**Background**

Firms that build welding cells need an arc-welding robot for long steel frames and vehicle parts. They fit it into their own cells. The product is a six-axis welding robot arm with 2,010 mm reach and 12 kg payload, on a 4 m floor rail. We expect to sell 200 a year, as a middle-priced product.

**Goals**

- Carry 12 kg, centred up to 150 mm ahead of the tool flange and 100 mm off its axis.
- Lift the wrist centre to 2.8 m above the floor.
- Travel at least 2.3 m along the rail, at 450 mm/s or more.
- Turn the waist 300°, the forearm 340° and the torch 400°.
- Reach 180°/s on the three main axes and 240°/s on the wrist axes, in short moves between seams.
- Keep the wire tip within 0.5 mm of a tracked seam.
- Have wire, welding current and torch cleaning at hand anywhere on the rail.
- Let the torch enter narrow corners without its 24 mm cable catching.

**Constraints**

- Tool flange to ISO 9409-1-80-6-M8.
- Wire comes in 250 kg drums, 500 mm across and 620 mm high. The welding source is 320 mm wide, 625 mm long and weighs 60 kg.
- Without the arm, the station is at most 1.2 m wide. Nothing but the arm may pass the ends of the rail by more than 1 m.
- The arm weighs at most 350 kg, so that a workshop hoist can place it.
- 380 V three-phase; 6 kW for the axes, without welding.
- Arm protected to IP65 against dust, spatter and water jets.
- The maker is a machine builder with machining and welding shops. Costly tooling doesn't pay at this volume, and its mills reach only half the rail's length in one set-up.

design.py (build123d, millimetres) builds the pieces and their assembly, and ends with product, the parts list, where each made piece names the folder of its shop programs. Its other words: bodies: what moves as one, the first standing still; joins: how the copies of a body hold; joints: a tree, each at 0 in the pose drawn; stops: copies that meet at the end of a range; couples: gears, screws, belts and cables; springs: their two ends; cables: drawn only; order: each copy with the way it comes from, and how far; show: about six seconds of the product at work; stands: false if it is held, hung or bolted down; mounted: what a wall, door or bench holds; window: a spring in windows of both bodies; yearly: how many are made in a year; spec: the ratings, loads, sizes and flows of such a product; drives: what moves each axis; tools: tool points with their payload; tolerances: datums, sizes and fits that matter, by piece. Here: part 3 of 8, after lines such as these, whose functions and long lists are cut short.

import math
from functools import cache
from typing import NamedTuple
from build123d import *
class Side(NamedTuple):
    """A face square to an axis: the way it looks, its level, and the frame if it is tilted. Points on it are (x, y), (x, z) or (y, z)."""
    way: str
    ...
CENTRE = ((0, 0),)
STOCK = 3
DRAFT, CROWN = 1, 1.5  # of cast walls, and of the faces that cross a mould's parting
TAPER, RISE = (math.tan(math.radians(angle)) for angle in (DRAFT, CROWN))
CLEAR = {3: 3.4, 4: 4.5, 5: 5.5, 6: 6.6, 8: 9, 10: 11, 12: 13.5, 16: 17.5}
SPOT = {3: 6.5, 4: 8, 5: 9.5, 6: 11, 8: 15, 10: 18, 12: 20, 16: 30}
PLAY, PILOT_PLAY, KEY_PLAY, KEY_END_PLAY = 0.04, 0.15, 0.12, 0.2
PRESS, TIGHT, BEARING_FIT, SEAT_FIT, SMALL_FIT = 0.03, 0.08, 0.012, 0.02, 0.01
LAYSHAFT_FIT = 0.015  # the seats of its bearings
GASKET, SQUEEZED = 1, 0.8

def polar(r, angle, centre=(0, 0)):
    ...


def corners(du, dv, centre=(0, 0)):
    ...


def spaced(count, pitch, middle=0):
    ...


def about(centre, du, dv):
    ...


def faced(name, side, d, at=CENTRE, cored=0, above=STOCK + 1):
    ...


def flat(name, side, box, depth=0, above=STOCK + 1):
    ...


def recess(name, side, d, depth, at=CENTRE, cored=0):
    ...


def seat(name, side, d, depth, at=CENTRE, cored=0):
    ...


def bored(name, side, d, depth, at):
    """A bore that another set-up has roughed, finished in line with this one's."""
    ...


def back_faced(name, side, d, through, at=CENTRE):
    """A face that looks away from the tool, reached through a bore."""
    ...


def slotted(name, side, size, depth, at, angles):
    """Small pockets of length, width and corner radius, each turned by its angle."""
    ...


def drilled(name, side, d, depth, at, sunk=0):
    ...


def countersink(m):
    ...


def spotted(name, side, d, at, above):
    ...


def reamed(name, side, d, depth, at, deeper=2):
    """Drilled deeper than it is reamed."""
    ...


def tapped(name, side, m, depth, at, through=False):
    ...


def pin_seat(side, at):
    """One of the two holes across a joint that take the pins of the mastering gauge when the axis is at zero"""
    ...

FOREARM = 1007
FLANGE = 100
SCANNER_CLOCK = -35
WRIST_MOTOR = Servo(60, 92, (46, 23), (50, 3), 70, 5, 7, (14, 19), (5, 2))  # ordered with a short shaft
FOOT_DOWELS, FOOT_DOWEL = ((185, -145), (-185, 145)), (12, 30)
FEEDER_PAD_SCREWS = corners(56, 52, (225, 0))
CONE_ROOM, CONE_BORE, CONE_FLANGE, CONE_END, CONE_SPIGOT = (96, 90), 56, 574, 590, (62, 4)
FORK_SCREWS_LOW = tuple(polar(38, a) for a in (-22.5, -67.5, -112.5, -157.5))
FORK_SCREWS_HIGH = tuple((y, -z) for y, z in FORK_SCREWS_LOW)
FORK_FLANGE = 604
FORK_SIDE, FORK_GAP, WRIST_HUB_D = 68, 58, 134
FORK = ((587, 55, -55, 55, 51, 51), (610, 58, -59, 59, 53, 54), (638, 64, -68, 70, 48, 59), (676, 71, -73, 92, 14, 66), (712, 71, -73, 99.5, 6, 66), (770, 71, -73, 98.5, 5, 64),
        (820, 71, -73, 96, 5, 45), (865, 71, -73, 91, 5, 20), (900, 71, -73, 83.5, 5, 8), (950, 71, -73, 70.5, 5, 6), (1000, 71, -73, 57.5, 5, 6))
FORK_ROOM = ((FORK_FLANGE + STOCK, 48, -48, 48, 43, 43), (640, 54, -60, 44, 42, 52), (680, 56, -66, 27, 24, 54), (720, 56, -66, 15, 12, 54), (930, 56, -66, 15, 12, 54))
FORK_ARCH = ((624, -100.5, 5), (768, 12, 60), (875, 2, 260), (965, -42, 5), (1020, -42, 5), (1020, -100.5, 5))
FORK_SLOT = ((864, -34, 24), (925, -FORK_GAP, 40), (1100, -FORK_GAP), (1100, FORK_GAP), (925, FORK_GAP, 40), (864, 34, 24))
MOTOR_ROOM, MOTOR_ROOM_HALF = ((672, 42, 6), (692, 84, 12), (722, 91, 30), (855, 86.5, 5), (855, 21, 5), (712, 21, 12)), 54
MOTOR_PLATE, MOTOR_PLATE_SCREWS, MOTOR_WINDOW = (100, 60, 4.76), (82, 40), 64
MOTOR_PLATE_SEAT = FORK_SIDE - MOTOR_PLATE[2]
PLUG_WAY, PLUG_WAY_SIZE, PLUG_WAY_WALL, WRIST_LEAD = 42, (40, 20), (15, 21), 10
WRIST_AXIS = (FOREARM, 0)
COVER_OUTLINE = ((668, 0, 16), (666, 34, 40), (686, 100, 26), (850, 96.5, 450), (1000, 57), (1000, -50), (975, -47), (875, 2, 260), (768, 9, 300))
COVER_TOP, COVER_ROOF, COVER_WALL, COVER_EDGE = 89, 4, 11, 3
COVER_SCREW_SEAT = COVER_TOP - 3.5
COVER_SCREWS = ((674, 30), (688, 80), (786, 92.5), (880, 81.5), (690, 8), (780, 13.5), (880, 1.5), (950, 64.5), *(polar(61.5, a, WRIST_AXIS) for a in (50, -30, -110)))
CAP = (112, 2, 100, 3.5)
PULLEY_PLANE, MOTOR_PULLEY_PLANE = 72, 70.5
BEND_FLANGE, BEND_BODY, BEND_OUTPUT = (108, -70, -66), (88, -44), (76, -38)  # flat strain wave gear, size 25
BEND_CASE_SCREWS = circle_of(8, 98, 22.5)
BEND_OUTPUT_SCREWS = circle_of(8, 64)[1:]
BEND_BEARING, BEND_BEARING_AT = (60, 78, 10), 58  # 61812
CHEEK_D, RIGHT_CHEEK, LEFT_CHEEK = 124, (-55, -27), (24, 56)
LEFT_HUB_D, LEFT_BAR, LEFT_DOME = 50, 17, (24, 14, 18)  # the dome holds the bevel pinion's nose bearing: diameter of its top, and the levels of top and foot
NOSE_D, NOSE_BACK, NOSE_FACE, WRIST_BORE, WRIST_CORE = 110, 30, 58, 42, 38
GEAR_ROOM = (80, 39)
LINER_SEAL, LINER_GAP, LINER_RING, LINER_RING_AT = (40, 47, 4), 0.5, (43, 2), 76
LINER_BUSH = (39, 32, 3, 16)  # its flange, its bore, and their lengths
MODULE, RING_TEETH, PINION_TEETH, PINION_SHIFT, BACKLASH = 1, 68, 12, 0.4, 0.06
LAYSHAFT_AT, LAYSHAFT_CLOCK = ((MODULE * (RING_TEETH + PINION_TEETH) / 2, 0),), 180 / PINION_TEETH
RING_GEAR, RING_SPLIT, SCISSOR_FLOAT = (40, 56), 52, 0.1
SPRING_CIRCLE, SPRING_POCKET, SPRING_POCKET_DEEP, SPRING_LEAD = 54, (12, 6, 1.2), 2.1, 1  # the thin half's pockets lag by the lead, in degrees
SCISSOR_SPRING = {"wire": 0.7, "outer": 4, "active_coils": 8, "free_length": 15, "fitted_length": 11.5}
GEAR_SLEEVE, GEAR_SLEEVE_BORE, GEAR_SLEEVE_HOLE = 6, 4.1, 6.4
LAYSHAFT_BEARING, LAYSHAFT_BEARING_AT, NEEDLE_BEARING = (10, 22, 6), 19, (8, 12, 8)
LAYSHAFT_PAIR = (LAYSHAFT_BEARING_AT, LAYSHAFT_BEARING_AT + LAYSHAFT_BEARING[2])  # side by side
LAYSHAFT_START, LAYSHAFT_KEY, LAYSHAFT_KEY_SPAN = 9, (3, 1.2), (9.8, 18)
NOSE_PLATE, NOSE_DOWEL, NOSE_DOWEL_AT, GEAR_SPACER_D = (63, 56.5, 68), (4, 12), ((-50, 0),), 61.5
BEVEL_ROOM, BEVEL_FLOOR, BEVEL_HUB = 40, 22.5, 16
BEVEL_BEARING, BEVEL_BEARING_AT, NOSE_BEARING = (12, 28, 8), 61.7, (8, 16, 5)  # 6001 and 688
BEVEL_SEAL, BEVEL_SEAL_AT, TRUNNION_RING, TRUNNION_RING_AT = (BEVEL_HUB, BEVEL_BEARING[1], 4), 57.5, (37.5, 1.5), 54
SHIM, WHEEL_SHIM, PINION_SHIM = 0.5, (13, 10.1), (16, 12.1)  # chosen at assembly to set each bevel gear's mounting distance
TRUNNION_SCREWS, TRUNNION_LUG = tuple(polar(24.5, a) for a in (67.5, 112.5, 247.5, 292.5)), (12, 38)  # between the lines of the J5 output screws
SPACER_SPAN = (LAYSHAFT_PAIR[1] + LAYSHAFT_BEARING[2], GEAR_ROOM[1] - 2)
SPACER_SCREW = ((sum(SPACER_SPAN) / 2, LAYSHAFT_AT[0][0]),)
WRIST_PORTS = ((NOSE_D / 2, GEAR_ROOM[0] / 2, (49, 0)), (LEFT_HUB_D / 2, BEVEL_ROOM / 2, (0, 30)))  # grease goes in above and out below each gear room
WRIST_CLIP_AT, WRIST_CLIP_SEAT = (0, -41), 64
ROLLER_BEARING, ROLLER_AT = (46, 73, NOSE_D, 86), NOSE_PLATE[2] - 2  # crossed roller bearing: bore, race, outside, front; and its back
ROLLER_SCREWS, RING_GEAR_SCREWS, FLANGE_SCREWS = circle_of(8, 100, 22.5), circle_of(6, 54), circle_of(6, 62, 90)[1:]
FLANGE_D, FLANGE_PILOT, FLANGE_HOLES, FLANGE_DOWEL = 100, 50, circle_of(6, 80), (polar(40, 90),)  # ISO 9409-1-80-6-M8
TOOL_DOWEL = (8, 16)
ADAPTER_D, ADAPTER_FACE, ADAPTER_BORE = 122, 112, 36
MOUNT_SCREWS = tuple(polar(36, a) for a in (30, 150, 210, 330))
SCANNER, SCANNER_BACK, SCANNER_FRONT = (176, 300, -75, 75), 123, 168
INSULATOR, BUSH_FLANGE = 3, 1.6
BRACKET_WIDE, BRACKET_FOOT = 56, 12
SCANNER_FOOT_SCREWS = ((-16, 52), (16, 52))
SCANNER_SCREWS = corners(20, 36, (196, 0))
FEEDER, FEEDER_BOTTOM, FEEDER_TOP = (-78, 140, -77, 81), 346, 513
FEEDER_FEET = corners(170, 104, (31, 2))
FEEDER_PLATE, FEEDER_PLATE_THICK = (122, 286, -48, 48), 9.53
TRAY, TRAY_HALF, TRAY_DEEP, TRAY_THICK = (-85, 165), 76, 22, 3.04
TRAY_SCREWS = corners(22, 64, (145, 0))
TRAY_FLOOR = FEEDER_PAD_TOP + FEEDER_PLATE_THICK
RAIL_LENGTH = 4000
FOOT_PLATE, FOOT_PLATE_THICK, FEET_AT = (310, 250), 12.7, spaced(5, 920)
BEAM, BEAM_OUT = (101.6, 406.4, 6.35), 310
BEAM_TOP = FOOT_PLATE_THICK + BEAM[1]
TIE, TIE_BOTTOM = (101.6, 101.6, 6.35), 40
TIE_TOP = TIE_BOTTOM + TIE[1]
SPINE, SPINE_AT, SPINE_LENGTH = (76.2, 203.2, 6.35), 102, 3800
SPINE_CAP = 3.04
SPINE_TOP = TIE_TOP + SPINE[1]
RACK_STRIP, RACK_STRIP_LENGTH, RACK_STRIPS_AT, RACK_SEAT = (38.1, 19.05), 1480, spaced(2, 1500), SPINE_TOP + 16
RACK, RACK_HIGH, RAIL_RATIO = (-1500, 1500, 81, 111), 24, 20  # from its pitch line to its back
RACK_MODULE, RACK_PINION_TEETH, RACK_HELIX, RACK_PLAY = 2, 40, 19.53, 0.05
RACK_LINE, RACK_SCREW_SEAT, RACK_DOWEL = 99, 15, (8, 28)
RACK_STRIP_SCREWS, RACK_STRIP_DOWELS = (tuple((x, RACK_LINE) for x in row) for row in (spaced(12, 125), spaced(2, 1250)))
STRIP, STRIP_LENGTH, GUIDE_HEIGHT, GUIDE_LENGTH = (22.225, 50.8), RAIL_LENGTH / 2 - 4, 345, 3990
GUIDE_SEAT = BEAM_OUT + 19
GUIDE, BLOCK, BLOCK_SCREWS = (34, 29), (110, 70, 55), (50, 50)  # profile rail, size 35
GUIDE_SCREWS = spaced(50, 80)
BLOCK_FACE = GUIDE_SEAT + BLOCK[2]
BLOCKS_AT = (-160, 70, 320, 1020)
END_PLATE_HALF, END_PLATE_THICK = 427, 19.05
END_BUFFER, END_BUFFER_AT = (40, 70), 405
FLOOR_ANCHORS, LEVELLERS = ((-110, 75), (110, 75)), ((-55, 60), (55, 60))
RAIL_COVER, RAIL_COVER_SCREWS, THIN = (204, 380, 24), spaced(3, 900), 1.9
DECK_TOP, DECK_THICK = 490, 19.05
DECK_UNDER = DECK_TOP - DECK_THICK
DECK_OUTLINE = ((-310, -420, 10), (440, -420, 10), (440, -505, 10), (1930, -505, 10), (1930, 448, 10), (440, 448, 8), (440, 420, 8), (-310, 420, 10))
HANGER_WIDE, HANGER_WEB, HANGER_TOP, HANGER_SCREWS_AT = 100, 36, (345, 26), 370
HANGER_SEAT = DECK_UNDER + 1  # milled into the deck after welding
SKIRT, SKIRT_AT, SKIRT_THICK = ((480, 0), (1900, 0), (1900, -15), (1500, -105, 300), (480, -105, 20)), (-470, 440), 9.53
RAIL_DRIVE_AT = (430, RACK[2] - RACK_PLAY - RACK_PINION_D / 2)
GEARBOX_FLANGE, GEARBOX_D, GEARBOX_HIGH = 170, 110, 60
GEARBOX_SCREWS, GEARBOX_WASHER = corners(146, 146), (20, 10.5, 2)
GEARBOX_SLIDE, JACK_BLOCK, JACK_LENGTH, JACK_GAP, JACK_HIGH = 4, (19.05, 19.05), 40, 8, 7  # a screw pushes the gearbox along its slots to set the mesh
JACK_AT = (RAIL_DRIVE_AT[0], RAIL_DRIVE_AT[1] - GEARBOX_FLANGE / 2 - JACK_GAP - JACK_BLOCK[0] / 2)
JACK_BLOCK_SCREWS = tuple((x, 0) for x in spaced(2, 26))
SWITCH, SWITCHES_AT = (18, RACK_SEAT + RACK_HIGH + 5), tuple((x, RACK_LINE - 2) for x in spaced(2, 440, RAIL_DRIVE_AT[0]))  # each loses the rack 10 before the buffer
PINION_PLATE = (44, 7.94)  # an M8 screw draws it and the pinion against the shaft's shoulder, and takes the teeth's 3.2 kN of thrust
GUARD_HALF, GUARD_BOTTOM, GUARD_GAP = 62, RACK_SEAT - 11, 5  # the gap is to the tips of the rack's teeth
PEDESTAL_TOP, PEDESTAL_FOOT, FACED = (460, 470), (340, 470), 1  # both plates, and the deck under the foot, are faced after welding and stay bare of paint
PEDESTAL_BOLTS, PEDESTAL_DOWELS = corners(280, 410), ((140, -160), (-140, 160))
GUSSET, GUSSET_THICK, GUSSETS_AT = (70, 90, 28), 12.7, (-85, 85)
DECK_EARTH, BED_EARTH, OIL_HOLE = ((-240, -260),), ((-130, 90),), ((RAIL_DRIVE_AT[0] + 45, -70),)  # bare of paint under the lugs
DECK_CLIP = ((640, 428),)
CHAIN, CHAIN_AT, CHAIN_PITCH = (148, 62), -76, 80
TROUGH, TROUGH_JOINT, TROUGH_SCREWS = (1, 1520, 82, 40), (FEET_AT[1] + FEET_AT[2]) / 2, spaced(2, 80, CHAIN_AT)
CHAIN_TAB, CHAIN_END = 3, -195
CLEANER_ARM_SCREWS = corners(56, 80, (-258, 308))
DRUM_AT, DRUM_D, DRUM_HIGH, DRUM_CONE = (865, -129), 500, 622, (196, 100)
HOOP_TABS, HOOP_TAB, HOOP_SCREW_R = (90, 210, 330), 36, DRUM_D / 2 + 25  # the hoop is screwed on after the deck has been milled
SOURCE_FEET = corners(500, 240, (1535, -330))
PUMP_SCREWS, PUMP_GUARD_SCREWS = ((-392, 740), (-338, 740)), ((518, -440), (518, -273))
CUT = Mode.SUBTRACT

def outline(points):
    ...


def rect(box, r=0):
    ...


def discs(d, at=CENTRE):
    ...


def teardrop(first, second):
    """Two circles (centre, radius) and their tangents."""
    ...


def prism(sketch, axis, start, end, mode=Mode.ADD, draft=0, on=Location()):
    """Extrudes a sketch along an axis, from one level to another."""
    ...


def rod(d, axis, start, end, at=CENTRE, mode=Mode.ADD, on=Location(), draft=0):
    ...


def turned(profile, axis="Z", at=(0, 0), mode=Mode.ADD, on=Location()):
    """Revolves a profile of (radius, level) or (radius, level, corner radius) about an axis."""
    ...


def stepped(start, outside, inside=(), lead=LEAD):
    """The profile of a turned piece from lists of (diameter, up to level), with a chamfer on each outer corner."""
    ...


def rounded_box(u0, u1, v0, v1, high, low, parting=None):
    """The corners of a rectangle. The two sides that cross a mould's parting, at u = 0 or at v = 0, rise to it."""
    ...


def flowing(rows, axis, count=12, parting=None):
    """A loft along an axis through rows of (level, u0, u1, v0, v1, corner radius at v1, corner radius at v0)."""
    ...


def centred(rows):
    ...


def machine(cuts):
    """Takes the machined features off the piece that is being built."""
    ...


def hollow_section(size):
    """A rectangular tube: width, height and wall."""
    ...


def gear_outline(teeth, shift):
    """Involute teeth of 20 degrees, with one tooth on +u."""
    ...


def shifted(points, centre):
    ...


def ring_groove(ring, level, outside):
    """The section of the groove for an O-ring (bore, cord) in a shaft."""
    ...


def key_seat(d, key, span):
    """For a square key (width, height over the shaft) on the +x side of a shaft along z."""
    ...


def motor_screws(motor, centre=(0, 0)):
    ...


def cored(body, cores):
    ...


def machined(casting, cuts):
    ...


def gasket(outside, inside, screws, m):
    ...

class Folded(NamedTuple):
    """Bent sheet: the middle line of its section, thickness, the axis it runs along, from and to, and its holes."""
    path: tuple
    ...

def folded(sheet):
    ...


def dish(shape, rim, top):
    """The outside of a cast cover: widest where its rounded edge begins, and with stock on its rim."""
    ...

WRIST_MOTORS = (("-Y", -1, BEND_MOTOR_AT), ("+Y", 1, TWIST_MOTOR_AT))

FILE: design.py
@cache
def fork_body():
    with BuildPart() as fork:
        add(flowing(centred(FORK), "X", 22, "u"))
        for _, sign, _ in WRIST_MOTORS:
            prism(outline(FORK_ARCH), "Y", sign * (FORK_SIDE + 4), 0, CUT, DRAFT)
        for _, sign, _ in WRIST_MOTORS:
            rod(WRIST_HUB_D, "Y", sign * (FORK_SIDE + 2.5), 0, (WRIST_AXIS,), draft=-DRAFT)
    return fork.part


@cache
def fork_cores():
    """The way of the leads, open under the arch; the gap between the prongs with their bores; and the room of the two motors, with their windows and the ways for their plugs."""
    with BuildPart() as way:
        add(flowing(centred(FORK_ROOM), "X", 12))
        rod(CONE_BORE, "X", CONE_END - 10, FORK_FLANGE + 5)
    with BuildPart() as gap:
        prism(outline(FORK_SLOT), "Z", -80, 100)
        rod(BEND_BODY[0] - 2 * STOCK, "Y", -80, 0, (WRIST_AXIS,))
        rod(BEND_BEARING[1] - 2 * STOCK, "Y", 0, 80, (WRIST_AXIS,))
    with BuildPart() as motors:
        prism(outline(MOTOR_ROOM), "Y", -MOTOR_ROOM_HALF, MOTOR_ROOM_HALF)
        for _, sign, at in WRIST_MOTORS:
            prism(rect(about(at, MOTOR_WINDOW, MOTOR_WINDOW - 1), 6), "Y", sign * (MOTOR_ROOM_HALF - 2), sign * 80)
            prism(rect(about((at[0], -sign * PLUG_WAY), *PLUG_WAY_SIZE), 8), "Z", 2, 24)
    return way.part, gap.part, motors.part


FORK_CUTS = [
    *(cut for way, sign, at in WRIST_MOTORS for side in [Side(way, sign * FORK_SIDE)] for cut in (
        flat("cover face", side, (640, FOREARM + 74, -74, 108)),
        flat("motor plate seat", side, about(at, MOTOR_PLATE[0] + 6, MOTOR_PLATE[1] + 1), MOTOR_PLATE[2], 0),
        tapped("motor plate screws", Side(way, sign * MOTOR_PLATE_SEAT), 4, 11, corners(*MOTOR_PLATE_SCREWS, at)),
        tapped("cover screws", side, 3, 8.5, COVER_SCREWS[:-4]),
        tapped("cover screws in the prongs", side, 3, FORK_SIDE - FORK_GAP + 2, COVER_SCREWS[-4:]))),
    recess("J5 flange seat", Side("-Y", -FORK_SIDE), BEND_FLANGE[0] + 1, FORK_SIDE + BEND_FLANGE[2], (WRIST_AXIS,), BEND_BODY[0] - 2 * STOCK),
    seat("J5 gear seat", Side("-Y", BEND_FLANGE[2]), BEND_BODY[0], 9, (WRIST_AXIS,), BEND_BODY[0] - 2 * STOCK),
    tapped("J5 gear screws", Side("-Y", BEND_FLANGE[2]), 4, 8, shifted(BEND_CASE_SCREWS, WRIST_AXIS), True),
    seat("J5 bearing seat, rough", Side("+Y", FORK_SIDE), BEND_BEARING[1] - 0.3, 11, (WRIST_AXIS,), BEND_BEARING[1] - 2 * STOCK),
    bored("J5 bearing seat", Side("-Y", FORK_GAP - 1), BEND_BEARING[1] - SEAT_FIT, FORK_SIDE - FORK_GAP + 2, (WRIST_AXIS,)),
    flat("root face", Side("-X", CONE_END), about((0, 0), 122, 122)),
    seat("cone pilot", Side("-X", CONE_END), CONE_SPIGOT[0], CONE_SPIGOT[1] + 1, cored=CONE_BORE),
    drilled("lower screws", Side("-X", CONE_END), CLEAR[6], FORK_FLANGE - CONE_END + 1, FORK_SCREWS_LOW),
    tapped("upper screws", Side("-X", CONE_END), 6, FORK_FLANGE - CONE_END, FORK_SCREWS_HIGH, True),
    back_faced("screw seat", Side("-X", FORK_FLANGE), 88, CONE_BORE)]
FORK_PIN_SEAT = [pin_seat(Side("-Z", -WRIST_HUB_D / 2), (FOREARM, -FORK_GAP - 4))]


def make_wrist_fork():
    return machined(cored(fork_body(), fork_cores()), FORK_CUTS + FORK_PIN_SEAT)


@cache
def cover_outline(inset=0, hand=1):
    with BuildSketch() as sketch:
        add(outline([(u, hand * v, *r) for u, v, *r in COVER_OUTLINE]))
        add(discs(WRIST_HUB_D, (WRIST_AXIS,)))
        fillet([v for v in sketch.vertices() if abs(math.dist((v.X, v.Y), WRIST_AXIS) - WRIST_HUB_D / 2) < 0.01 and v.X < FOREARM], 20)
        if inset:
            offset(amount=-inset)
    return sketch.sketch


COVER_RIM = FORK_SIDE + SQUEEZED


@cache
def side_cover_casting(hand):
    """hand: 1 for the right cover, -1 for the left; the rim lies toward -z."""
    with BuildPart() as cover:
        add(dish(cover_outline(0, hand), COVER_RIM, COVER_TOP))
        prism(cover_outline(COVER_WALL - 0.5, hand), "Z", COVER_RIM - 3, COVER_TOP - COVER_ROOF, CUT, draft=2)
    return cover.part


def cover_screws(hand):
    return tuple((u, hand * v) for u, v in COVER_SCREWS)


def side_cover_cuts(hand):
    return [flat("rim", Side("-Z", COVER_RIM), (660, FOREARM + 72, *sorted((-72 * hand, 106 * hand)))), seat("cap seat", Side("+Z", COVER_TOP), CAP[2], COVER_ROOF + 1, (WRIST_AXIS,)),
            spotted("screw seats", Side("+Z", COVER_SCREW_SEAT), SPOT[3], cover_screws(hand), COVER_TOP - COVER_SCREW_SEAT + 1),
            drilled("screws", Side("+Z", COVER_SCREW_SEAT), CLEAR[3], COVER_SCREW_SEAT - COVER_RIM + 0.5, cover_screws(hand))]


def make_right_cover():
    return machined(side_cover_casting(1), side_cover_cuts(1))


def make_left_cover():
    return machined(side_cover_casting(-1), side_cover_cuts(-1))


def make_side_gasket():
    return gasket(cover_outline(), cover_outline(COVER_WALL), COVER_SCREWS, 3)


CAP_PROFILE = stepped(-CAP[3], ((CAP[2] + TIGHT, 0), (CAP[0], CAP[1])))


def make_wrist_cap():
    with BuildPart() as cap:
        turned(CAP_PROFILE)
    return cap.part


MOTOR_PLATE_CUTS = [tapped("motor screws", Side("+Z", MOTOR_PLATE[2]), 5, MOTOR_PLATE[2], motor_screws(WRIST_MOTOR), True)]


def motor_plate_blank():
    with BuildPart() as plate:
        prism(rect(about((0, 0), *MOTOR_PLATE[:2]), 8), "Z", 0, MOTOR_PLATE[2])
        rod(WRIST_MOTOR.spigot[0] + 0.3, "Z", 0, MOTOR_PLATE[2], mode=CUT)
        with BuildSketch():
            with Locations(*corners(*MOTOR_PLATE_SCREWS)):  # slots to tension the belt
                SlotOverall(8.8, 4.8)
        extrude(amount=MOTOR_PLATE[2], mode=CUT)
    return plate.part


def make_motor_plate():
    return machined(motor_plate_blank(), MOTOR_PLATE_CUTS)

# ---------------------------------------------------------------- wrist

@cache
def wrist_body():
    r, nose, hub, left, (dome, top, foot) = CHEEK_D / 2, NOSE_D / 2, LEFT_HUB_D / 2, LEFT_CHEEK[1] + 2, LEFT_DOME
    with BuildPart() as wrist:
        rod(CHEEK_D, "Y", RIGHT_CHEEK[0] - 1, RIGHT_CHEEK[1] + 1)
        prism(outline(rounded_box(RIGHT_CHEEK[0] + RISE * r, RIGHT_CHEEK[1] - RISE * r, -r - 1, r + 1, 0, 0, "v")), "X", -r - 1, r + 1, Mode.INTERSECT)
        fillet([edge for edge in wrist.faces().filter_by(GeomType.CYLINDER).sort_by(SortBy.AREA)[-1].edges() if edge.geom_type != GeomType.LINE], 4)
        turned(((0, NOSE_BACK - 1), (38, NOSE_BACK + 1, 6), (nose, NOSE_BACK + 13, 8), (nose, NOSE_FACE + STOCK), (0, NOSE_FACE + STOCK)), "X")
        turned(((0, top), (dome / 2, top, 6), (hub, foot, 4), (hub, left), (0, left + 1.5)), "Y")
        prism(outline(rounded_box(LEFT_CHEEK[0] - 0.5, left + 0.5, -LEFT_BAR, LEFT_BAR, 6, 6, "v")), "X", 0, NOSE_FACE + 2)
        for x, z in TRUNNION_SCREWS:
            prism(teardrop(((x, z), TRUNNION_LUG[0] / 2), ((x, z / 2), TRUNNION_LUG[0] / 2 + 1)), "Y", TRUNNION_LUG[1], left - 0.2)
        rod(12, "Z", WRIST_CLIP_SEAT + 2, r - 4, (WRIST_CLIP_AT,), draft=-3)
    return wrist.part


def wrist_cores():
    """The nose's bore, and the seat of the J5 gear."""
    with BuildPart() as nose:
        turned(((0, NOSE_BACK - 6), (WRIST_CORE / 2, NOSE_BACK - 3), (WRIST_CORE / 2, GEAR_ROOM[1] + STOCK), (GEAR_ROOM[0] / 2 - STOCK, GEAR_ROOM[1] + STOCK),
                (GEAR_ROOM[0] / 2 - STOCK, NOSE_FACE + 10), (0, NOSE_FACE + 10)), "X")
    with BuildPart() as cheek:
        turned(((0, RIGHT_CHEEK[0] - 30), (BEND_OUTPUT[0] / 2 - STOCK, RIGHT_CHEEK[0] - 25), (BEND_OUTPUT[0] / 2 - STOCK, BEND_OUTPUT[1] - STOCK), (0, BEND_OUTPUT[1] - STOCK)), "Y")
    return nose.part, cheek.part


NOSE_BEARING_AT = BEVEL_FLOOR - NOSE_BEARING[2]
WRIST_CUTS = [
    faced("nose face", Side("+X", NOSE_FACE), 126, cored=GEAR_ROOM[0] - 2 * STOCK),
    seat("gear room", Side("+X", NOSE_FACE), GEAR_ROOM[0], NOSE_FACE - GEAR_ROOM[1], cored=WRIST_CORE),
    seat("seal seat", Side("+X", GEAR_ROOM[1]), LINER_SEAL[1], LINER_SEAL[2], cored=WRIST_CORE),
    recess("liner room", Side("+X", GEAR_ROOM[1] - LINER_SEAL[2]), WRIST_BORE + 2, GEAR_ROOM[1] - LINER_SEAL[2] - NOSE_BACK + 1, cored=WRIST_CORE),
    recess("pinion room", Side("+X", NOSE_FACE), LAYSHAFT_BEARING[1] + 2, NOSE_FACE - GEAR_ROOM[1], LAYSHAFT_AT),
    seat("layshaft bore", Side("+X", GEAR_ROOM[1]), LAYSHAFT_BEARING[1] - LAYSHAFT_FIT, GEAR_ROOM[1] - LAYSHAFT_BEARING_AT, LAYSHAFT_AT),
    spotted("way for the bevel wheel's hub", Side("+X", LAYSHAFT_START), BEVEL_HUB + 2, LAYSHAFT_AT, LAYSHAFT_BEARING_AT - LAYSHAFT_START + 1),
    tapped("bearing screws", Side("+X", NOSE_FACE), 4, 11, ROLLER_SCREWS),
    reamed("plate dowel", Side("+X", NOSE_FACE), NOSE_DOWEL[0], 7, NOSE_DOWEL_AT),
    recess("J5 gear room", Side("-Y", RIGHT_CHEEK[0] - 1), BEND_BODY[0] + 3, BEND_BODY[1] - RIGHT_CHEEK[0] + 3, cored=BEND_OUTPUT[0] - 2 * STOCK),
    seat("J5 output pilot", Side("-Y", BEND_BODY[1] + 2), BEND_OUTPUT[0], BEND_OUTPUT[1] - BEND_BODY[1] - 2),
    drilled("J5 output screws", Side("-Y", BEND_OUTPUT[1]), CLEAR[5], RIGHT_CHEEK[1] - BEND_OUTPUT[1] + 1, BEND_OUTPUT_SCREWS),
    flat("trunnion face", Side("+Y", LEFT_CHEEK[1]), (-30, NOSE_FACE + 8, -32, 32)),
    seat("bevel gear room and trunnion pilot", Side("+Y", LEFT_CHEEK[1]), BEVEL_ROOM, LEFT_CHEEK[1] - BEVEL_FLOOR),
    seat("nose bearing seat", Side("+Y", BEVEL_FLOOR), NOSE_BEARING[1] - SMALL_FIT, NOSE_BEARING[2]),
    spotted("relief for the inner ring", Side("+Y", NOSE_BEARING_AT - 0.7), 12, CENTRE, 1),
    tapped("trunnion screws", Side("+Y", LEFT_CHEEK[1]), 4, 11, TRUNNION_SCREWS),
    spotted("J5 screw seats", Side("+Y", RIGHT_CHEEK[1] - 5), SPOT[5], BEND_OUTPUT_SCREWS, 6),
    spotted("clip seat", Side("+Z", WRIST_CLIP_SEAT), 14, (WRIST_CLIP_AT,), STOCK),
    tapped("clip screw", Side("+Z", WRIST_CLIP_SEAT), 4, 10, (WRIST_CLIP_AT,)),
    spotted("spacer screw seat", Side("+Z", LEFT_BAR), SPOT[3], SPACER_SCREW, 12),
    tapped("spacer screw", Side("+Z", LEFT_BAR), 4, LEFT_BAR - LAYSHAFT_BEARING[1] / 2, SPACER_SCREW, True)]
WRIST_PORT_CUTS = [tapped("grease ports", Side(way, sign * outside), 5, outside - inside, (place,), True) for outside, inside, place in WRIST_PORTS for way, sign in (("+Z", 1), ("-Z", -1))]
WRIST_PORT_CUTS.append(tapped("way for the key to the bevel wheel's screw", Side("-X", -LEFT_HUB_D / 2), 5, (LEFT_HUB_D - BEVEL_ROOM) / 2, LAYSHAFT_AT, True))
WRIST_HOLES = [*WRIST_PORT_CUTS, pin_seat(Side("-Z", -CHEEK_D / 2), (0, sum(RIGHT_CHEEK) / 2))]


def make_wrist_body():
    return machined(cored(wrist_body(), wrist_cores()), WRIST_CUTS + WRIST_HOLES)


TRUNNION_FACE, TRUNNION_END = FORK_SIDE + 1.8, PULLEY_PLANE - 0.7
TRUNNION_PROFILE = stepped(LEFT_CHEEK[1] - 4.5, ((BEVEL_ROOM - PLAY, LEFT_CHEEK[1]), (BEND_BEARING[0] + BEARING_FIT, FORK_SIDE), (BEND_BEARING[0] + 4, TRUNNION_FACE), (BEVEL_BEARING[1] + 8, TRUNNION_END)),
                           ((BEVEL_ROOM - 6, BEVEL_SEAL_AT - 0.5), (BEVEL_BEARING[1] - SMALL_FIT, BEVEL_BEARING_AT + BEVEL_BEARING[2]), (BEVEL_BEARING[1] - 4, TRUNNION_END)), 0.4)
TRUNNION_GROOVE = ring_groove(TRUNNION_RING, TRUNNION_RING_AT, BEVEL_ROOM)
TRUNNION_SEAT = TRUNNION_FACE - 5
TRUNNION_HOLES = tuple((u, -v) for u, v in TRUNNION_SCREWS)
TRUNNION_CUTS = [spotted("screw seats", Side("+Z", TRUNNION_SEAT), SPOT[4], TRUNNION_HOLES, 6), drilled("screws", Side("+Z", TRUNNION_SEAT), CLEAR[4], 10, TRUNNION_HOLES)]


def make_trunnion():
    with BuildPart() as trunnion:
        turned(TRUNNION_PROFILE)
        turned(rect(TRUNNION_GROOVE), mode=CUT)
        machine(TRUNNION_CUTS)
    return trunnion.part


OUTER_SPACER_PROFILE = stepped(SPACER_SPAN[0], ((LAYSHAFT_BEARING[1] - 2 * PLAY, SPACER_SPAN[1]),), ((17, SPACER_SPAN[1]),), 0.3)
INNER_SPACER_PROFILE = stepped(SPACER_SPAN[0], ((13, GEAR_ROOM[1]),), ((LAYSHAFT_BEARING[0] + 0.1, GEAR_ROOM[1]),), 0.3)


def make_outer_spacer():
    with BuildPart() as spacer:
        turned(OUTER_SPACER_PROFILE)
    return spacer.part


def make_inner_spacer():
    with BuildPart() as spacer:
        turned(INNER_SPACER_PROFILE)
    return spacer.part


PINION_D = MODULE * (PINION_TEETH + 2 + 2 * PINION_SHIFT)
PINION_SPAN = (GEAR_ROOM[1], RING_GEAR[1] - 0.4)
# The ground lengths as diameter, from and to: the bevel wheel slides on, the ball bearings are pressed on, and the needles run on the last
PINION_JOURNALS = ((LAYSHAFT_BEARING[0] - SEAT_FIT, LAYSHAFT_START, LAYSHAFT_BEARING_AT - SHIM), (LAYSHAFT_BEARING[0] + SMALL_FIT, LAYSHAFT_BEARING_AT - SHIM, PINION_SPAN[0]),
                   (NEEDLE_BEARING[0] - SMALL_FIT, PINION_SPAN[1], NOSE_PLATE[1] + NEEDLE_BEARING[2] - 0.6))
PINION_CUTS = [key_seat(LAYSHAFT_BEARING[0], LAYSHAFT_KEY, LAYSHAFT_KEY_SPAN)]
PINION_THREAD = [tapped("end screw", Side("-Z", LAYSHAFT_START), 4, 10, CENTRE)]
PINION_CASE = (LAYSHAFT_PAIR[1], NOSE_PLATE[1] + NEEDLE_BEARING[2])  # the length that is case-hardened: the end with the thread stays soft


def pinion_profile(stock=0):
    """With stock for grinding, the first two journals are turned as one."""
    wheel, ball, needle = ((d + stock, end) for d, _, end in PINION_JOURNALS)
    return stepped(LAYSHAFT_START, (*(() if stock else (wheel,)), ball, (PINION_D, PINION_SPAN[1]), needle), lead=0.3)


def tooth_spaces(d, teeth, shift, span):
    with BuildPart() as spaces:
        rod(d + 2, "Z", *span)
        prism(gear_outline(teeth, shift), "Z", *span, CUT)
    return spaces.part


def make_pinion_shaft():
    with BuildPart() as shaft:
        turned(pinion_profile())
        add(tooth_spaces(PINION_D, PINION_TEETH, PINION_SHIFT, PINION_SPAN), mode=CUT)
        machine(PINION_CUTS + PINION_THREAD)
    return shaft.part


RING_GEAR_D, RING_HUB_END = MODULE * (RING_TEETH + 2 - 2 * PINION_SHIFT), ROLLER_AT + 3
RING_TEETH_SPAN, SCISSOR_SPAN = (RING_GEAR[0], RING_SPLIT), (RING_SPLIT + SCISSOR_FLOAT, RING_GEAR[1] - SCISSOR_FLOAT)
SCISSOR_TURN = math.degrees(2 * BACKLASH / (MODULE * RING_TEETH))
SPRING_ANGLES = tuple(30 + 60 * k for k in range(6))


def spring_pockets(way, level, lag=0):
    angles = [a - lag for a in SPRING_ANGLES]
    return slotted("spring pockets", Side(way, level), SPRING_POCKET, SPRING_POCKET_DEEP, tuple(polar(SPRING_CIRCLE / 2, a) for a in angles), tuple(90 + a * int(way[0] + "1") for a in angles))


RING_GEAR_POCKETS = [spring_pockets("+Z", RING_SPLIT)]
RING_GEAR_CUTS = [drilled("screws", Side("-Z", RING_GEAR[0]), CLEAR[4], RING_SPLIT - RING_GEAR[0] + 1, RING_GEAR_SCREWS, countersink(4))]
SCISSOR_POCKETS = [spring_pockets("-Z", SCISSOR_SPAN[0], SPRING_LEAD + SCISSOR_TURN)]
SCISSOR_CUTS = [drilled("ways for the sleeves", Side("-Z", SCISSOR_SPAN[0]), GEAR_SLEEVE_HOLE, RING_GEAR[1] - RING_SPLIT, RING_GEAR_SCREWS)]


def ring_gear_profile(stock=0):
    return stepped(RING_GEAR[0], ((RING_GEAR_D, RING_SPLIT), (ROLLER_BEARING[0] - PLAY + stock, RING_HUB_END)), ((WRIST_BORE, RING_HUB_END),), 0.3)


def make_ring_gear():
    with BuildPart() as gear:
        turned(ring_gear_profile())
        add(tooth_spaces(RING_GEAR_D, RING_TEETH, -PINION_SHIFT, RING_TEETH_SPAN), mode=CUT)
        machine(RING_GEAR_POCKETS + RING_GEAR_CUTS)
    return gear.part


def scissor_profile(stock=0):
    return stepped(SCISSOR_SPAN[0], ((RING_GEAR_D, SCISSOR_SPAN[1]),), ((ROLLER_BEARING[0] - stock, SCISSOR_SPAN[1]),), 0.3)


def make_scissor_gear():
    with BuildPart() as gear:
        turned(scissor_profile())
        add(tooth_spaces(RING_GEAR_D, RING_TEETH, -PINION_SHIFT, SCISSOR_SPAN), mode=CUT)
        machine(SCISSOR_POCKETS + SCISSOR_CUTS)
    return gear.part


def make_scissor_spring():
    r = SCISSOR_SPRING["outer"] / 2
    with BuildPart() as spring:
        turned(rect((r - SCISSOR_SPRING["wire"], r, 0, SCISSOR_SPRING["fitted_length"])))
    return spring.part


# The ring gear's screws clamp it to the bearing through these sleeves and the spacer, so that the thin half stays free
GEAR_SLEEVE_PROFILE = tuple((r or GEAR_SLEEVE_BORE / 2, level) for r, level in stepped(RING_SPLIT, ((GEAR_SLEEVE, RING_GEAR[1]),), lead=0.2))


def make_gear_sleeve():
    with BuildPart() as sleeve:
        turned(GEAR_SLEEVE_PROFILE)
    return sleeve.part


GEAR_SPACER_PROFILE = stepped(RING_GEAR[1], ((GEAR_SPACER_D, ROLLER_AT),), ((ROLLER_BEARING[0] + 0.1, ROLLER_AT),), 0.3)
GEAR_SPACER_CUTS = [drilled("screws", Side("+Z", ROLLER_AT), CLEAR[4], ROLLER_AT - RING_GEAR[1] + 1, RING_GEAR_SCREWS)]


def make_gear_spacer():
    with BuildPart() as spacer:
        turned(GEAR_SPACER_PROFILE)
        machine(GEAR_SPACER_CUTS)
    return spacer.part


# Both faces of the plate go together with anaerobic flange sealant
NOSE_PLATE_PROFILE = stepped(NOSE_PLATE[1], ((GEAR_ROOM[0] - SEAT_FIT, NOSE_FACE), (NOSE_D, NOSE_PLATE[2])), ((NOSE_PLATE[0], ROLLER_AT - 0.5), (GEAR_ROOM[0], NOSE_PLATE[2])), 0.3)
NOSE_PLATE_CUTS = [
    seat("needle bearing seat", Side("-Z", NOSE_PLATE[1]), NEEDLE_BEARING[1] - LAYSHAFT_FIT, NEEDLE_BEARING[2], LAYSHAFT_AT),
    reamed("dowel", Side("-Z", NOSE_FACE), NOSE_DOWEL[0], NOSE_PLATE[2] - NOSE_FACE + 0.5, NOSE_DOWEL_AT, 0.1),
    drilled("screws", Side("-Z", NOSE_FACE), CLEAR[4], NOSE_PLATE[2] - NOSE_FACE + 0.5, ROLLER_SCREWS)]
NOSE_PLATE_PIN_SEAT = [pin_seat(Side("-Y", -NOSE_D / 2), (0, (NOSE_FACE + NOSE_PLATE[2]) / 2))]


def make_nose_plate():
    with BuildPart() as disc:
        turned(NOSE_PLATE_PROFILE)
        machine(NOSE_PLATE_CUTS + NOSE_PLATE_PIN_SEAT)
    return disc.part


# The liner keeps the torch cable off the gears and the grease in. It is pressed into the flange and turns with it; an O-ring seals its collar in the bearing, and the lip seal runs on its ground tail
LINER_LAND = (LINER_SEAL[0], NOSE_BACK, RING_HUB_END + LINER_GAP)
LINER_GROOVE = ring_groove(LINER_RING, LINER_RING_AT, ROLLER_BEARING[0])


def liner_profile(stock=0):
    d, start, end = LINER_LAND
    return stepped(start, ((d + stock, end), (ROLLER_BEARING[0] - PILOT_PLAY, ROLLER_BEARING[3] - 3), (WRIST_BORE + PRESS, FLANGE - 6)), ((ADAPTER_BORE, FLANGE - 6),), 0.6)


def make_wrist_liner():
    with BuildPart() as liner:
        turned(liner_profile())
        turned(rect(LINER_GROOVE), mode=CUT)
    return liner.part


def liner_bush_profile():
    """The bell mouth on which the torch cable bends as J5 turns. Its flange passes through the lip seal."""
    flange, bore, thick, long = LINER_BUSH
    r, shank, back, front = bore / 2, (ADAPTER_BORE + TIGHT) / 2, NOSE_BACK - thick, NOSE_BACK + long
    return ((flange / 2 - 0.6, back), (flange / 2, back + 0.6), (flange / 2, NOSE_BACK), (shank, NOSE_BACK), (shank, front - 0.5), (shank - 0.5, front),
            (r + 0.8, front), (r, front - 2), (r, back + 6), (r + 0.5, back + 2.5), (r + 2, back))


def make_liner_bush():
    with BuildPart() as bush:
        turned(liner_bush_profile())
    return bush.part


FLANGE_PROFILE = stepped(ROLLER_BEARING[3] - 3, ((ROLLER_BEARING[0] - PLAY, ROLLER_BEARING[3]), (ROLLER_BEARING[1] - 1, ROLLER_BEARING[3] + 1), (FLANGE_D, FLANGE)),
                         ((WRIST_BORE, FLANGE - 6), (FLANGE_PILOT, FLANGE)))
FLANGE_SEAT = FLANGE - 8
FLANGE_CUTS = [
    spotted("screw seats", Side("+Z", FLANGE_SEAT), SPOT[5], FLANGE_SCREWS, 9),
    drilled("screws", Side("+Z", FLANGE_SEAT), CLEAR[5], FLANGE_SEAT - ROLLER_BEARING[3] + 1, FLANGE_SCREWS),
    tapped("tool screws", Side("+Z", FLANGE), 8, FLANGE - ROLLER_BEARING[3] - 1, FLANGE_HOLES, True),
    reamed("dowel", Side("+Z", FLANGE), TOOL_DOWEL[0], 8.5, FLANGE_DOWEL, 1)]

FLANGE_PIN_SEAT = [pin_seat(Side("-Y", -FLANGE_D / 2), (0, FLANGE - 6.5))]


def make_tool_flange():
    with BuildPart() as flange:
        turned(FLANGE_PROFILE)
        machine(FLANGE_CUTS + FLANGE_PIN_SEAT)
    return flange.part


# ---------------------------------------------------------------- torch adapter, scanner bracket, feeder tray

ADAPTER_PROFILE = stepped(FLANGE - 5, ((FLANGE_PILOT - PLAY, FLANGE), (ADAPTER_D, ADAPTER_FACE)), ((ADAPTER_BORE, ADAPTER_FACE),))
ADAPTER_BRACKET_HOLES = tuple(polar(math.hypot(u, v), math.degrees(math.atan2(v, u)) + SCANNER_CLOCK) for u, v in SCANNER_FOOT_SCREWS)
ADAPTER_CUTS = [
    drilled("flange screws", Side("+Z", ADAPTER_FACE), CLEAR[8], 13, FLANGE_HOLES, countersink(8)),
    reamed("dowel", Side("+Z", ADAPTER_FACE), TOOL_DOWEL[0] + 0.1, 13, FLANGE_DOWEL),
    tapped("mount screws", Side("+Z", ADAPTER_FACE), 5, ADAPTER_FACE - FLANGE, MOUNT_SCREWS, True),
    tapped("bracket screws", Side("+Z", ADAPTER_FACE), 5, ADAPTER_FACE - FLANGE, ADAPTER_BRACKET_HOLES, True)]


def make_torch_adapter():
    with BuildPart() as adapter:
        turned(ADAPTER_PROFILE)
        machine(ADAPTER_CUTS)
    return adapter.part


SCANNER_SEAT = SCANNER_BACK - INSULATOR
SCANNER_BRACKET = ((ADAPTER_FACE, 45), (ADAPTER_FACE + BRACKET_FOOT, 45), (ADAPTER_FACE + BRACKET_FOOT, SCANNER_SEAT - 10, 9), (214, SCANNER_SEAT - 10), (214, SCANNER_SEAT), (ADAPTER_FACE, SCANNER_SEAT, 8))
SCANNER_BRACKET_CUTS = [
    drilled("foot screws", Side("-X", ADAPTER_FACE), CLEAR[5], BRACKET_FOOT + 1, SCANNER_FOOT_SCREWS),
    drilled("scanner screws", Side("+Z", SCANNER_SEAT), 7, 11, SCANNER_SCREWS)]


def make_scanner_bracket():
    with BuildPart() as bracket:
        prism(outline(SCANNER_BRACKET), "Y", -BRACKET_WIDE / 2, BRACKET_WIDE / 2)
        machine(SCANNER_BRACKET_CUTS)
    return bracket.part


def plate(shape, thick, holes=(), d=0):
    with BuildPart() as blank:
        prism(shape, "Z", 0, thick)
        if holes:
            rod(d, "Z", 0, thick, holes, CUT)
    return blank.part


def make_scanner_insulator():
    return plate(rect((SCANNER[0], 216, -BRACKET_WIDE / 2, BRACKET_WIDE / 2), 3), INSULATOR, SCANNER_SCREWS, CLEAR[5])


FEEDER_PLATE_CUTS = [drilled("pad screws", Side("+Z", FEEDER_PLATE_THICK), CLEAR[8], FEEDER_PLATE_THICK + 1, FEEDER_PAD_SCREWS, countersink(8)),
                     tapped("tray screws", Side("+Z", FEEDER_PLATE_THICK), 6, FEEDER_PLATE_THICK, TRAY_SCREWS, True)]


def feeder_plate_blank():
    return plate(rect(FEEDER_PLATE, 5), FEEDER_PLATE_THICK)


def make_feeder_plate():
    return machined(feeder_plate_blank(), FEEDER_PLATE_CUTS)


def channel(u0, u1, floor, rim, t):
    return ((u0, rim), (u0, floor, 1.5 * t), (u1, floor, 1.5 * t), (u1, rim))


FEEDER_TRAY = Folded(channel(-TRAY_HALF, TRAY_HALF, TRAY_THICK / 2, -TRAY_DEEP, TRAY_THICK), TRAY_THICK, "X", TRAY, (
    drilled("screws", Side("+Z", TRAY_THICK), CLEAR[6], TRAY_THICK, TRAY_SCREWS), drilled("insulating bushes", Side("+Z", TRAY_THICK), 8.3, TRAY_THICK, FEEDER_FEET),
    *(drilled("tie holes", Side(way, sign * (TRAY_HALF + TRAY_THICK / 2)), 6, TRAY_THICK, tuple((x, 7 - TRAY_DEEP) for x in spaced(6, 40, sum(TRAY) / 2))) for way, sign in (("+Y", 1), ("-Y", -1)))))


def make_feeder_tray():
    return folded(FEEDER_TRAY)


FEEDER_FOOT_PROFILE = stepped(0, ((24, FEEDER_BOTTOM - TRAY_FLOOR - TRAY_THICK),), ((CLEAR[6], FEEDER_BOTTOM - TRAY_FLOOR - TRAY_THICK),))


def make_feeder_foot():
    with BuildPart() as foot:
        turned(FEEDER_FOOT_PROFILE)
    return foot.part


# ---------------------------------------------------------------- rail bed

def sawn(section, length, cuts=()):
    """A length of stock along x, about its middle."""
    with BuildPart() as bar:
        prism(section, "X", -length / 2, length / 2)
        machine(cuts)
    return bar.part


BED_HALVES = spaced(2, RAIL_LENGTH / 2)
BEAM_MIDDLE = BEAM_OUT - BEAM[0] / 2
TIE_LENGTH = 2 * (BEAM_OUT - BEAM[0])
BEAM_CUTS = [tapped("cover screws", Side("+Z", BEAM[1] / 2), 6, BEAM[2], tuple((x + dx, 0) for x in BED_HALVES for dx in RAIL_COVER_SCREWS), True)]
TIE_CUTS = [tapped("trough screws", Side("+Z", TIE[1] / 2), 6, TIE[2], tuple((y, 0) for y in TROUGH_SCREWS), True)]
STRIP_FACE, RACK_STRIP_FACE = Side("+Y", GUIDE_SEAT - BEAM_OUT - STRIP[0] / 2), Side("+Z", RACK_SEAT - SPINE_TOP - RACK_STRIP[1] / 2)
STRIP_SEAT = flat("guide seat", Side("+Z", STRIP[1] / 2), (*spaced(2, STRIP_LENGTH + 32), STRIP_FACE.level, STRIP_FACE.level + 20), (STRIP[1] + GUIDE[0]) / 2, 0)
STRIP_CUTS = [tapped("guide screws", STRIP_FACE, 8, GUIDE_SEAT - BEAM_OUT, tuple((x - BED_HALVES[1], 0) for x in GUIDE_SCREWS if x > 0), True)]
RACK_STRIP_SEAT = flat("rack seat", RACK_STRIP_FACE, (-RACK_STRIP_LENGTH / 2 - 16, RACK_STRIP_LENGTH / 2 + 16, -RACK_STRIP[0] / 2 - 3, RACK[3] - SPINE_AT), above=RACK_STRIP[1] / 2 - RACK_STRIP_FACE.level)
RACK_STRIP_CUTS = [tapped("rack screws", RACK_STRIP_FACE, 8, RACK_SEAT - SPINE_TOP, shifted(RACK_STRIP_SCREWS, (0, -SPINE_AT)), True),
                   reamed("rack dowels", RACK_STRIP_FACE, RACK_DOWEL[0], RACK_DOWEL[1] / 2 - 3, shifted(RACK_STRIP_DOWELS, (0, -SPINE_AT)), 0.1)]
BED_FOOT_CUTS = [tapped("levelling screws", Side("+Z", FOOT_PLATE_THICK), 16, FOOT_PLATE_THICK, LEVELLERS, True)]


def make_bed_beam():
    return sawn(hollow_section(BEAM), RAIL_LENGTH, BEAM_CUTS)


def make_bed_tie():
    return sawn(hollow_section(TIE), TIE_LENGTH, TIE_CUTS)


def make_rack_beam():
    return sawn(hollow_section(SPINE), SPINE_LENGTH)


def make_rack_strip():
    return sawn(rect(about((0, 0), *RACK_STRIP)), RACK_STRIP_LENGTH, [RACK_STRIP_SEAT, *RACK_STRIP_CUTS])


def make_beam_cap():
    return plate(rect(about((0, 0), SPINE[0] - SPINE[2], SPINE[1] - SPINE[2]), 1.5 * SPINE[2]), SPINE_CAP)


def make_guide_strip():
    return sawn(rect(about((0, 0), *STRIP)), STRIP_LENGTH, [STRIP_SEAT, *STRIP_CUTS])


def bed_foot_blank():
    return plate(rect(about((0, 0), *FOOT_PLATE), 20), FOOT_PLATE_THICK, FLOOR_ANCHORS, 22)  # for M20 floor anchors


def make_bed_foot():
    return machined(bed_foot_blank(), BED_FOOT_CUTS)


def make_gusset():
    wide, high, hole = GUSSET
    return plate(outline(((0, 0), (wide, 0), (wide, 30, 20), (24, high, 14), (0, high))), GUSSET_THICK, ((30, 32),), hole)


END_BUFFERS = ((-END_BUFFER_AT, GUIDE_HEIGHT), (END_BUFFER_AT, GUIDE_HEIGHT))
END_PLATE_CUTS = [tapped("buffers", Side("+Z", END_PLATE_THICK), 10, END_PLATE_THICK, END_BUFFERS, True), tapped("earth screw", Side("+Z", END_PLATE_THICK), 5, END_PLATE_THICK, BED_EARTH, True)]


def end_plate_blank():
    half, foot, gap = END_PLATE_HALF, BEAM_OUT + 15, TIE_LENGTH / 2 - 15
    return plate(outline(((-foot, 4, 6), (foot, 4, 6), (foot, 220, 20), (half, 310, 20), (half, BEAM_TOP + 8, 20), (gap, BEAM_TOP + 8, 10), (gap, TIE_TOP, 20),
                          (-gap, TIE_TOP, 20), (-gap, BEAM_TOP + 8, 10), (-half, BEAM_TOP + 8, 20), (-half, 310, 20), (-foot, 220, 20))), END_PLATE_THICK)


def make_end_plate():
    return machined(end_plate_blank(), END_PLATE_CUTS)


GUIDE_COVER = Folded(((RAIL_COVER[0], THIN / 2), (RAIL_COVER[1], THIN / 2, 1.5 * THIN), (RAIL_COVER[1], -RAIL_COVER[2])), THIN, "X", (2 - RAIL_LENGTH / 4, RAIL_LENGTH / 4 - 2),
                     (drilled("screws", Side("+Z", THIN), 8, THIN, tuple((x, BEAM_MIDDLE) for x in RAIL_COVER_SCREWS)),))
CHAIN_TROUGH = Folded(channel(-TROUGH[2], TROUGH[2], THIN / 2, TROUGH[3], THIN), THIN, "X", TROUGH[:2],
                      (drilled("screws", Side("+Z", THIN), 9, THIN, tuple((x - TROUGH_JOINT, y - CHAIN_AT) for x in FEET_AT[2:4] for y in TROUGH_SCREWS)),))


def make_guide_cover():
    return folded(GUIDE_COVER)


def make_chain_trough():
    return folded(CHAIN_TROUGH)


# ---------------------------------------------------------------- carriage

HANGER_BACK, HANGER_FOOT = BLOCK_FACE + HANGER_WEB, GUIDE_HEIGHT - BLOCK[1] / 2 - 6
HANGER_DECK_SCREWS = tuple((x, HANGER_SCREWS_AT) for x in spaced(2, 60))
HANGER_BLOCK_SCREWS = corners(*BLOCK_SCREWS, (0, GUIDE_HEIGHT))


@cache
def hanger_casting():
    inner, top, under = BLOCK_FACE - STOCK, HANGER_SEAT + STOCK, HANGER_SEAT - HANGER_TOP[1]
    step = GUIDE_HEIGHT + BLOCK[1] / 2 + 4
    section = outline(((inner, HANGER_FOOT, 3), (HANGER_BACK, HANGER_FOOT, 6), (HANGER_BACK, top, 3), (HANGER_TOP[0], top, 3), (HANGER_TOP[0], under, 6),
                       (BLOCK_FACE + 2, under, 8), (BLOCK_FACE + 2, step + 8, 4), (inner, step, 4)))
    with BuildPart() as hanger:
        for end in (-1, 1):
            prism(section, "X", 0, end * HANGER_WIDE / 2, draft=1.2)
    return hanger.part

HANGER_CUTS = [
    flat("block face", Side("-Y", BLOCK_FACE), (-HANGER_WIDE / 2 - 8, HANGER_WIDE / 2 + 8, HANGER_FOOT - 8, GUIDE_HEIGHT + BLOCK[1] / 2 + 16)),
    drilled("block screws", Side("-Y", BLOCK_FACE), CLEAR[8], HANGER_WEB + 1, HANGER_BLOCK_SCREWS),
    spotted("screw seats", Side("+Y", BLOCK_FACE + 16), SPOT[8], HANGER_BLOCK_SCREWS, HANGER_WEB - 15),
    flat("deck face", Side("+Z", HANGER_SEAT), (-HANGER_WIDE / 2 - 4, HANGER_WIDE / 2 + 4, HANGER_TOP[0] - 4, HANGER_BACK + 4)),
    tapped("deck screws", Side("+Z", HANGER_SEAT), 12, HANGER_TOP[1], HANGER_DECK_SCREWS, True)]


def make_block_hanger():
    return machined(hanger_casting(), HANGER_CUTS)


DECK_SCREWS = tuple((x + dx, side * y) for side in (1, -1) for x in BLOCKS_AT for dx, y in HANGER_DECK_SCREWS)
CHAIN_DECK_SCREWS = tuple((CHAIN_END, y) for y in TROUGH_SCREWS)
HOOP_SCREWS = tuple(polar(HOOP_SCREW_R, a, DRUM_AT) for a in HOOP_TABS)
DECK_FACE = Side("+Z", DECK_THICK)
DECK_CUTS = [
    drilled("hanger screws", DECK_FACE, CLEAR[12], DECK_THICK, DECK_SCREWS),
    drilled("welding source", DECK_FACE, CLEAR[10], DECK_THICK, SOURCE_FEET),
    drilled("oil line", DECK_FACE, 6, DECK_THICK, OIL_HOLE),
    tapped("earth screw", DECK_FACE, 5, 8, DECK_EARTH),
    drilled("pedestal bolts", DECK_FACE, CLEAR[16], DECK_THICK, PEDESTAL_BOLTS),
    reamed("pedestal dowels", DECK_FACE, FOOT_DOWEL[0], DECK_THICK + 1, PEDESTAL_DOWELS),
    tapped("drum hoop", DECK_FACE, 8, DECK_THICK, HOOP_SCREWS, True),
    tapped("gearbox and cleaner arm", DECK_FACE, 10, DECK_THICK, shifted(GEARBOX_SCREWS, RAIL_DRIVE_AT) + CLEANER_ARM_SCREWS, True),
    tapped("travel switches", DECK_FACE, SWITCH[0], DECK_THICK, SWITCHES_AT, True),
    tapped("pump guard, chain, clip and jack block", DECK_FACE, 6, DECK_THICK, PUMP_GUARD_SCREWS + CHAIN_DECK_SCREWS + DECK_CLIP + shifted(JACK_BLOCK_SCREWS, JACK_AT), True)]
DECK_SEATS = [flat("hanger seat", Side("-Z", HANGER_SEAT - DECK_UNDER), (*spaced(2, HANGER_WIDE + 20, x), *sorted((side * (HANGER_TOP[0] - 7), side * (HANGER_BACK + 2)))), above=HANGER_SEAT - DECK_UNDER)
              for side in (1, -1) for x in BLOCKS_AT]
DECK_SEATS.append(flat("pedestal seat", Side("+Z", DECK_THICK - FACED), about((0, 0), *(size + 4 for size in PEDESTAL_FOOT)), above=FACED))


def deck_blank():
    return plate(outline(DECK_OUTLINE), DECK_THICK, (RAIL_DRIVE_AT,), GEARBOX_D + GEARBOX_SLIDE + 1)


def make_deck():
    return machined(deck_blank(), DECK_CUTS + DECK_SEATS)


JACK_CUTS = [tapped("jack screw", Side("-Y", -JACK_BLOCK[0] / 2), 8, JACK_BLOCK[0], ((0, JACK_HIGH - JACK_BLOCK[1] / 2),), True),
             drilled("deck screws", Side("+Z", JACK_BLOCK[1] / 2), CLEAR[6], JACK_BLOCK[1], JACK_BLOCK_SCREWS)]


def make_jack_block():
    return sawn(rect(about((0, 0), *JACK_BLOCK)), JACK_LENGTH, JACK_CUTS)


def make_deck_skirt():
    return plate(outline(SKIRT), SKIRT_THICK)


GUARD_BOX = (RAIL_DRIVE_AT[0] - GUARD_HALF, RAIL_DRIVE_AT[0] + GUARD_HALF, RAIL_DRIVE_AT[1] - GUARD_HALF, RACK[2] - RACK_MODULE - GUARD_GAP)
OIL_NOZZLE = (RAIL_DRIVE_AT[0], RACK_SEAT + RACK_HIGH / 2)
PINION_GUARD = Folded(channel(*GUARD_BOX, TRAY_THICK), TRAY_THICK, "Z", (GUARD_BOTTOM, DECK_UNDER), (drilled("oil line", Side("+Y", GUARD_BOX[2] + TRAY_THICK / 2), 8, TRAY_THICK, (OIL_NOZZLE,)),))


def make_pinion_guard():
    return folded(PINION_GUARD)


def make_guard_floor():
    """It ends at the side of the rack's beam."""
    left, right, back, _ = GUARD_BOX
    return plate(rect((left - 4, right + 4, back - 4, SPINE_AT - SPINE[0] / 2), 2), TRAY_THICK)


PINION_PLATE_CUTS = [drilled("screw", Side("+Z", PINION_PLATE[1]), CLEAR[8], PINION_PLATE[1] + 1, CENTRE, countersink(8))]


def pinion_plate_blank():
    return plate(discs(PINION_PLATE[0]), PINION_PLATE[1])
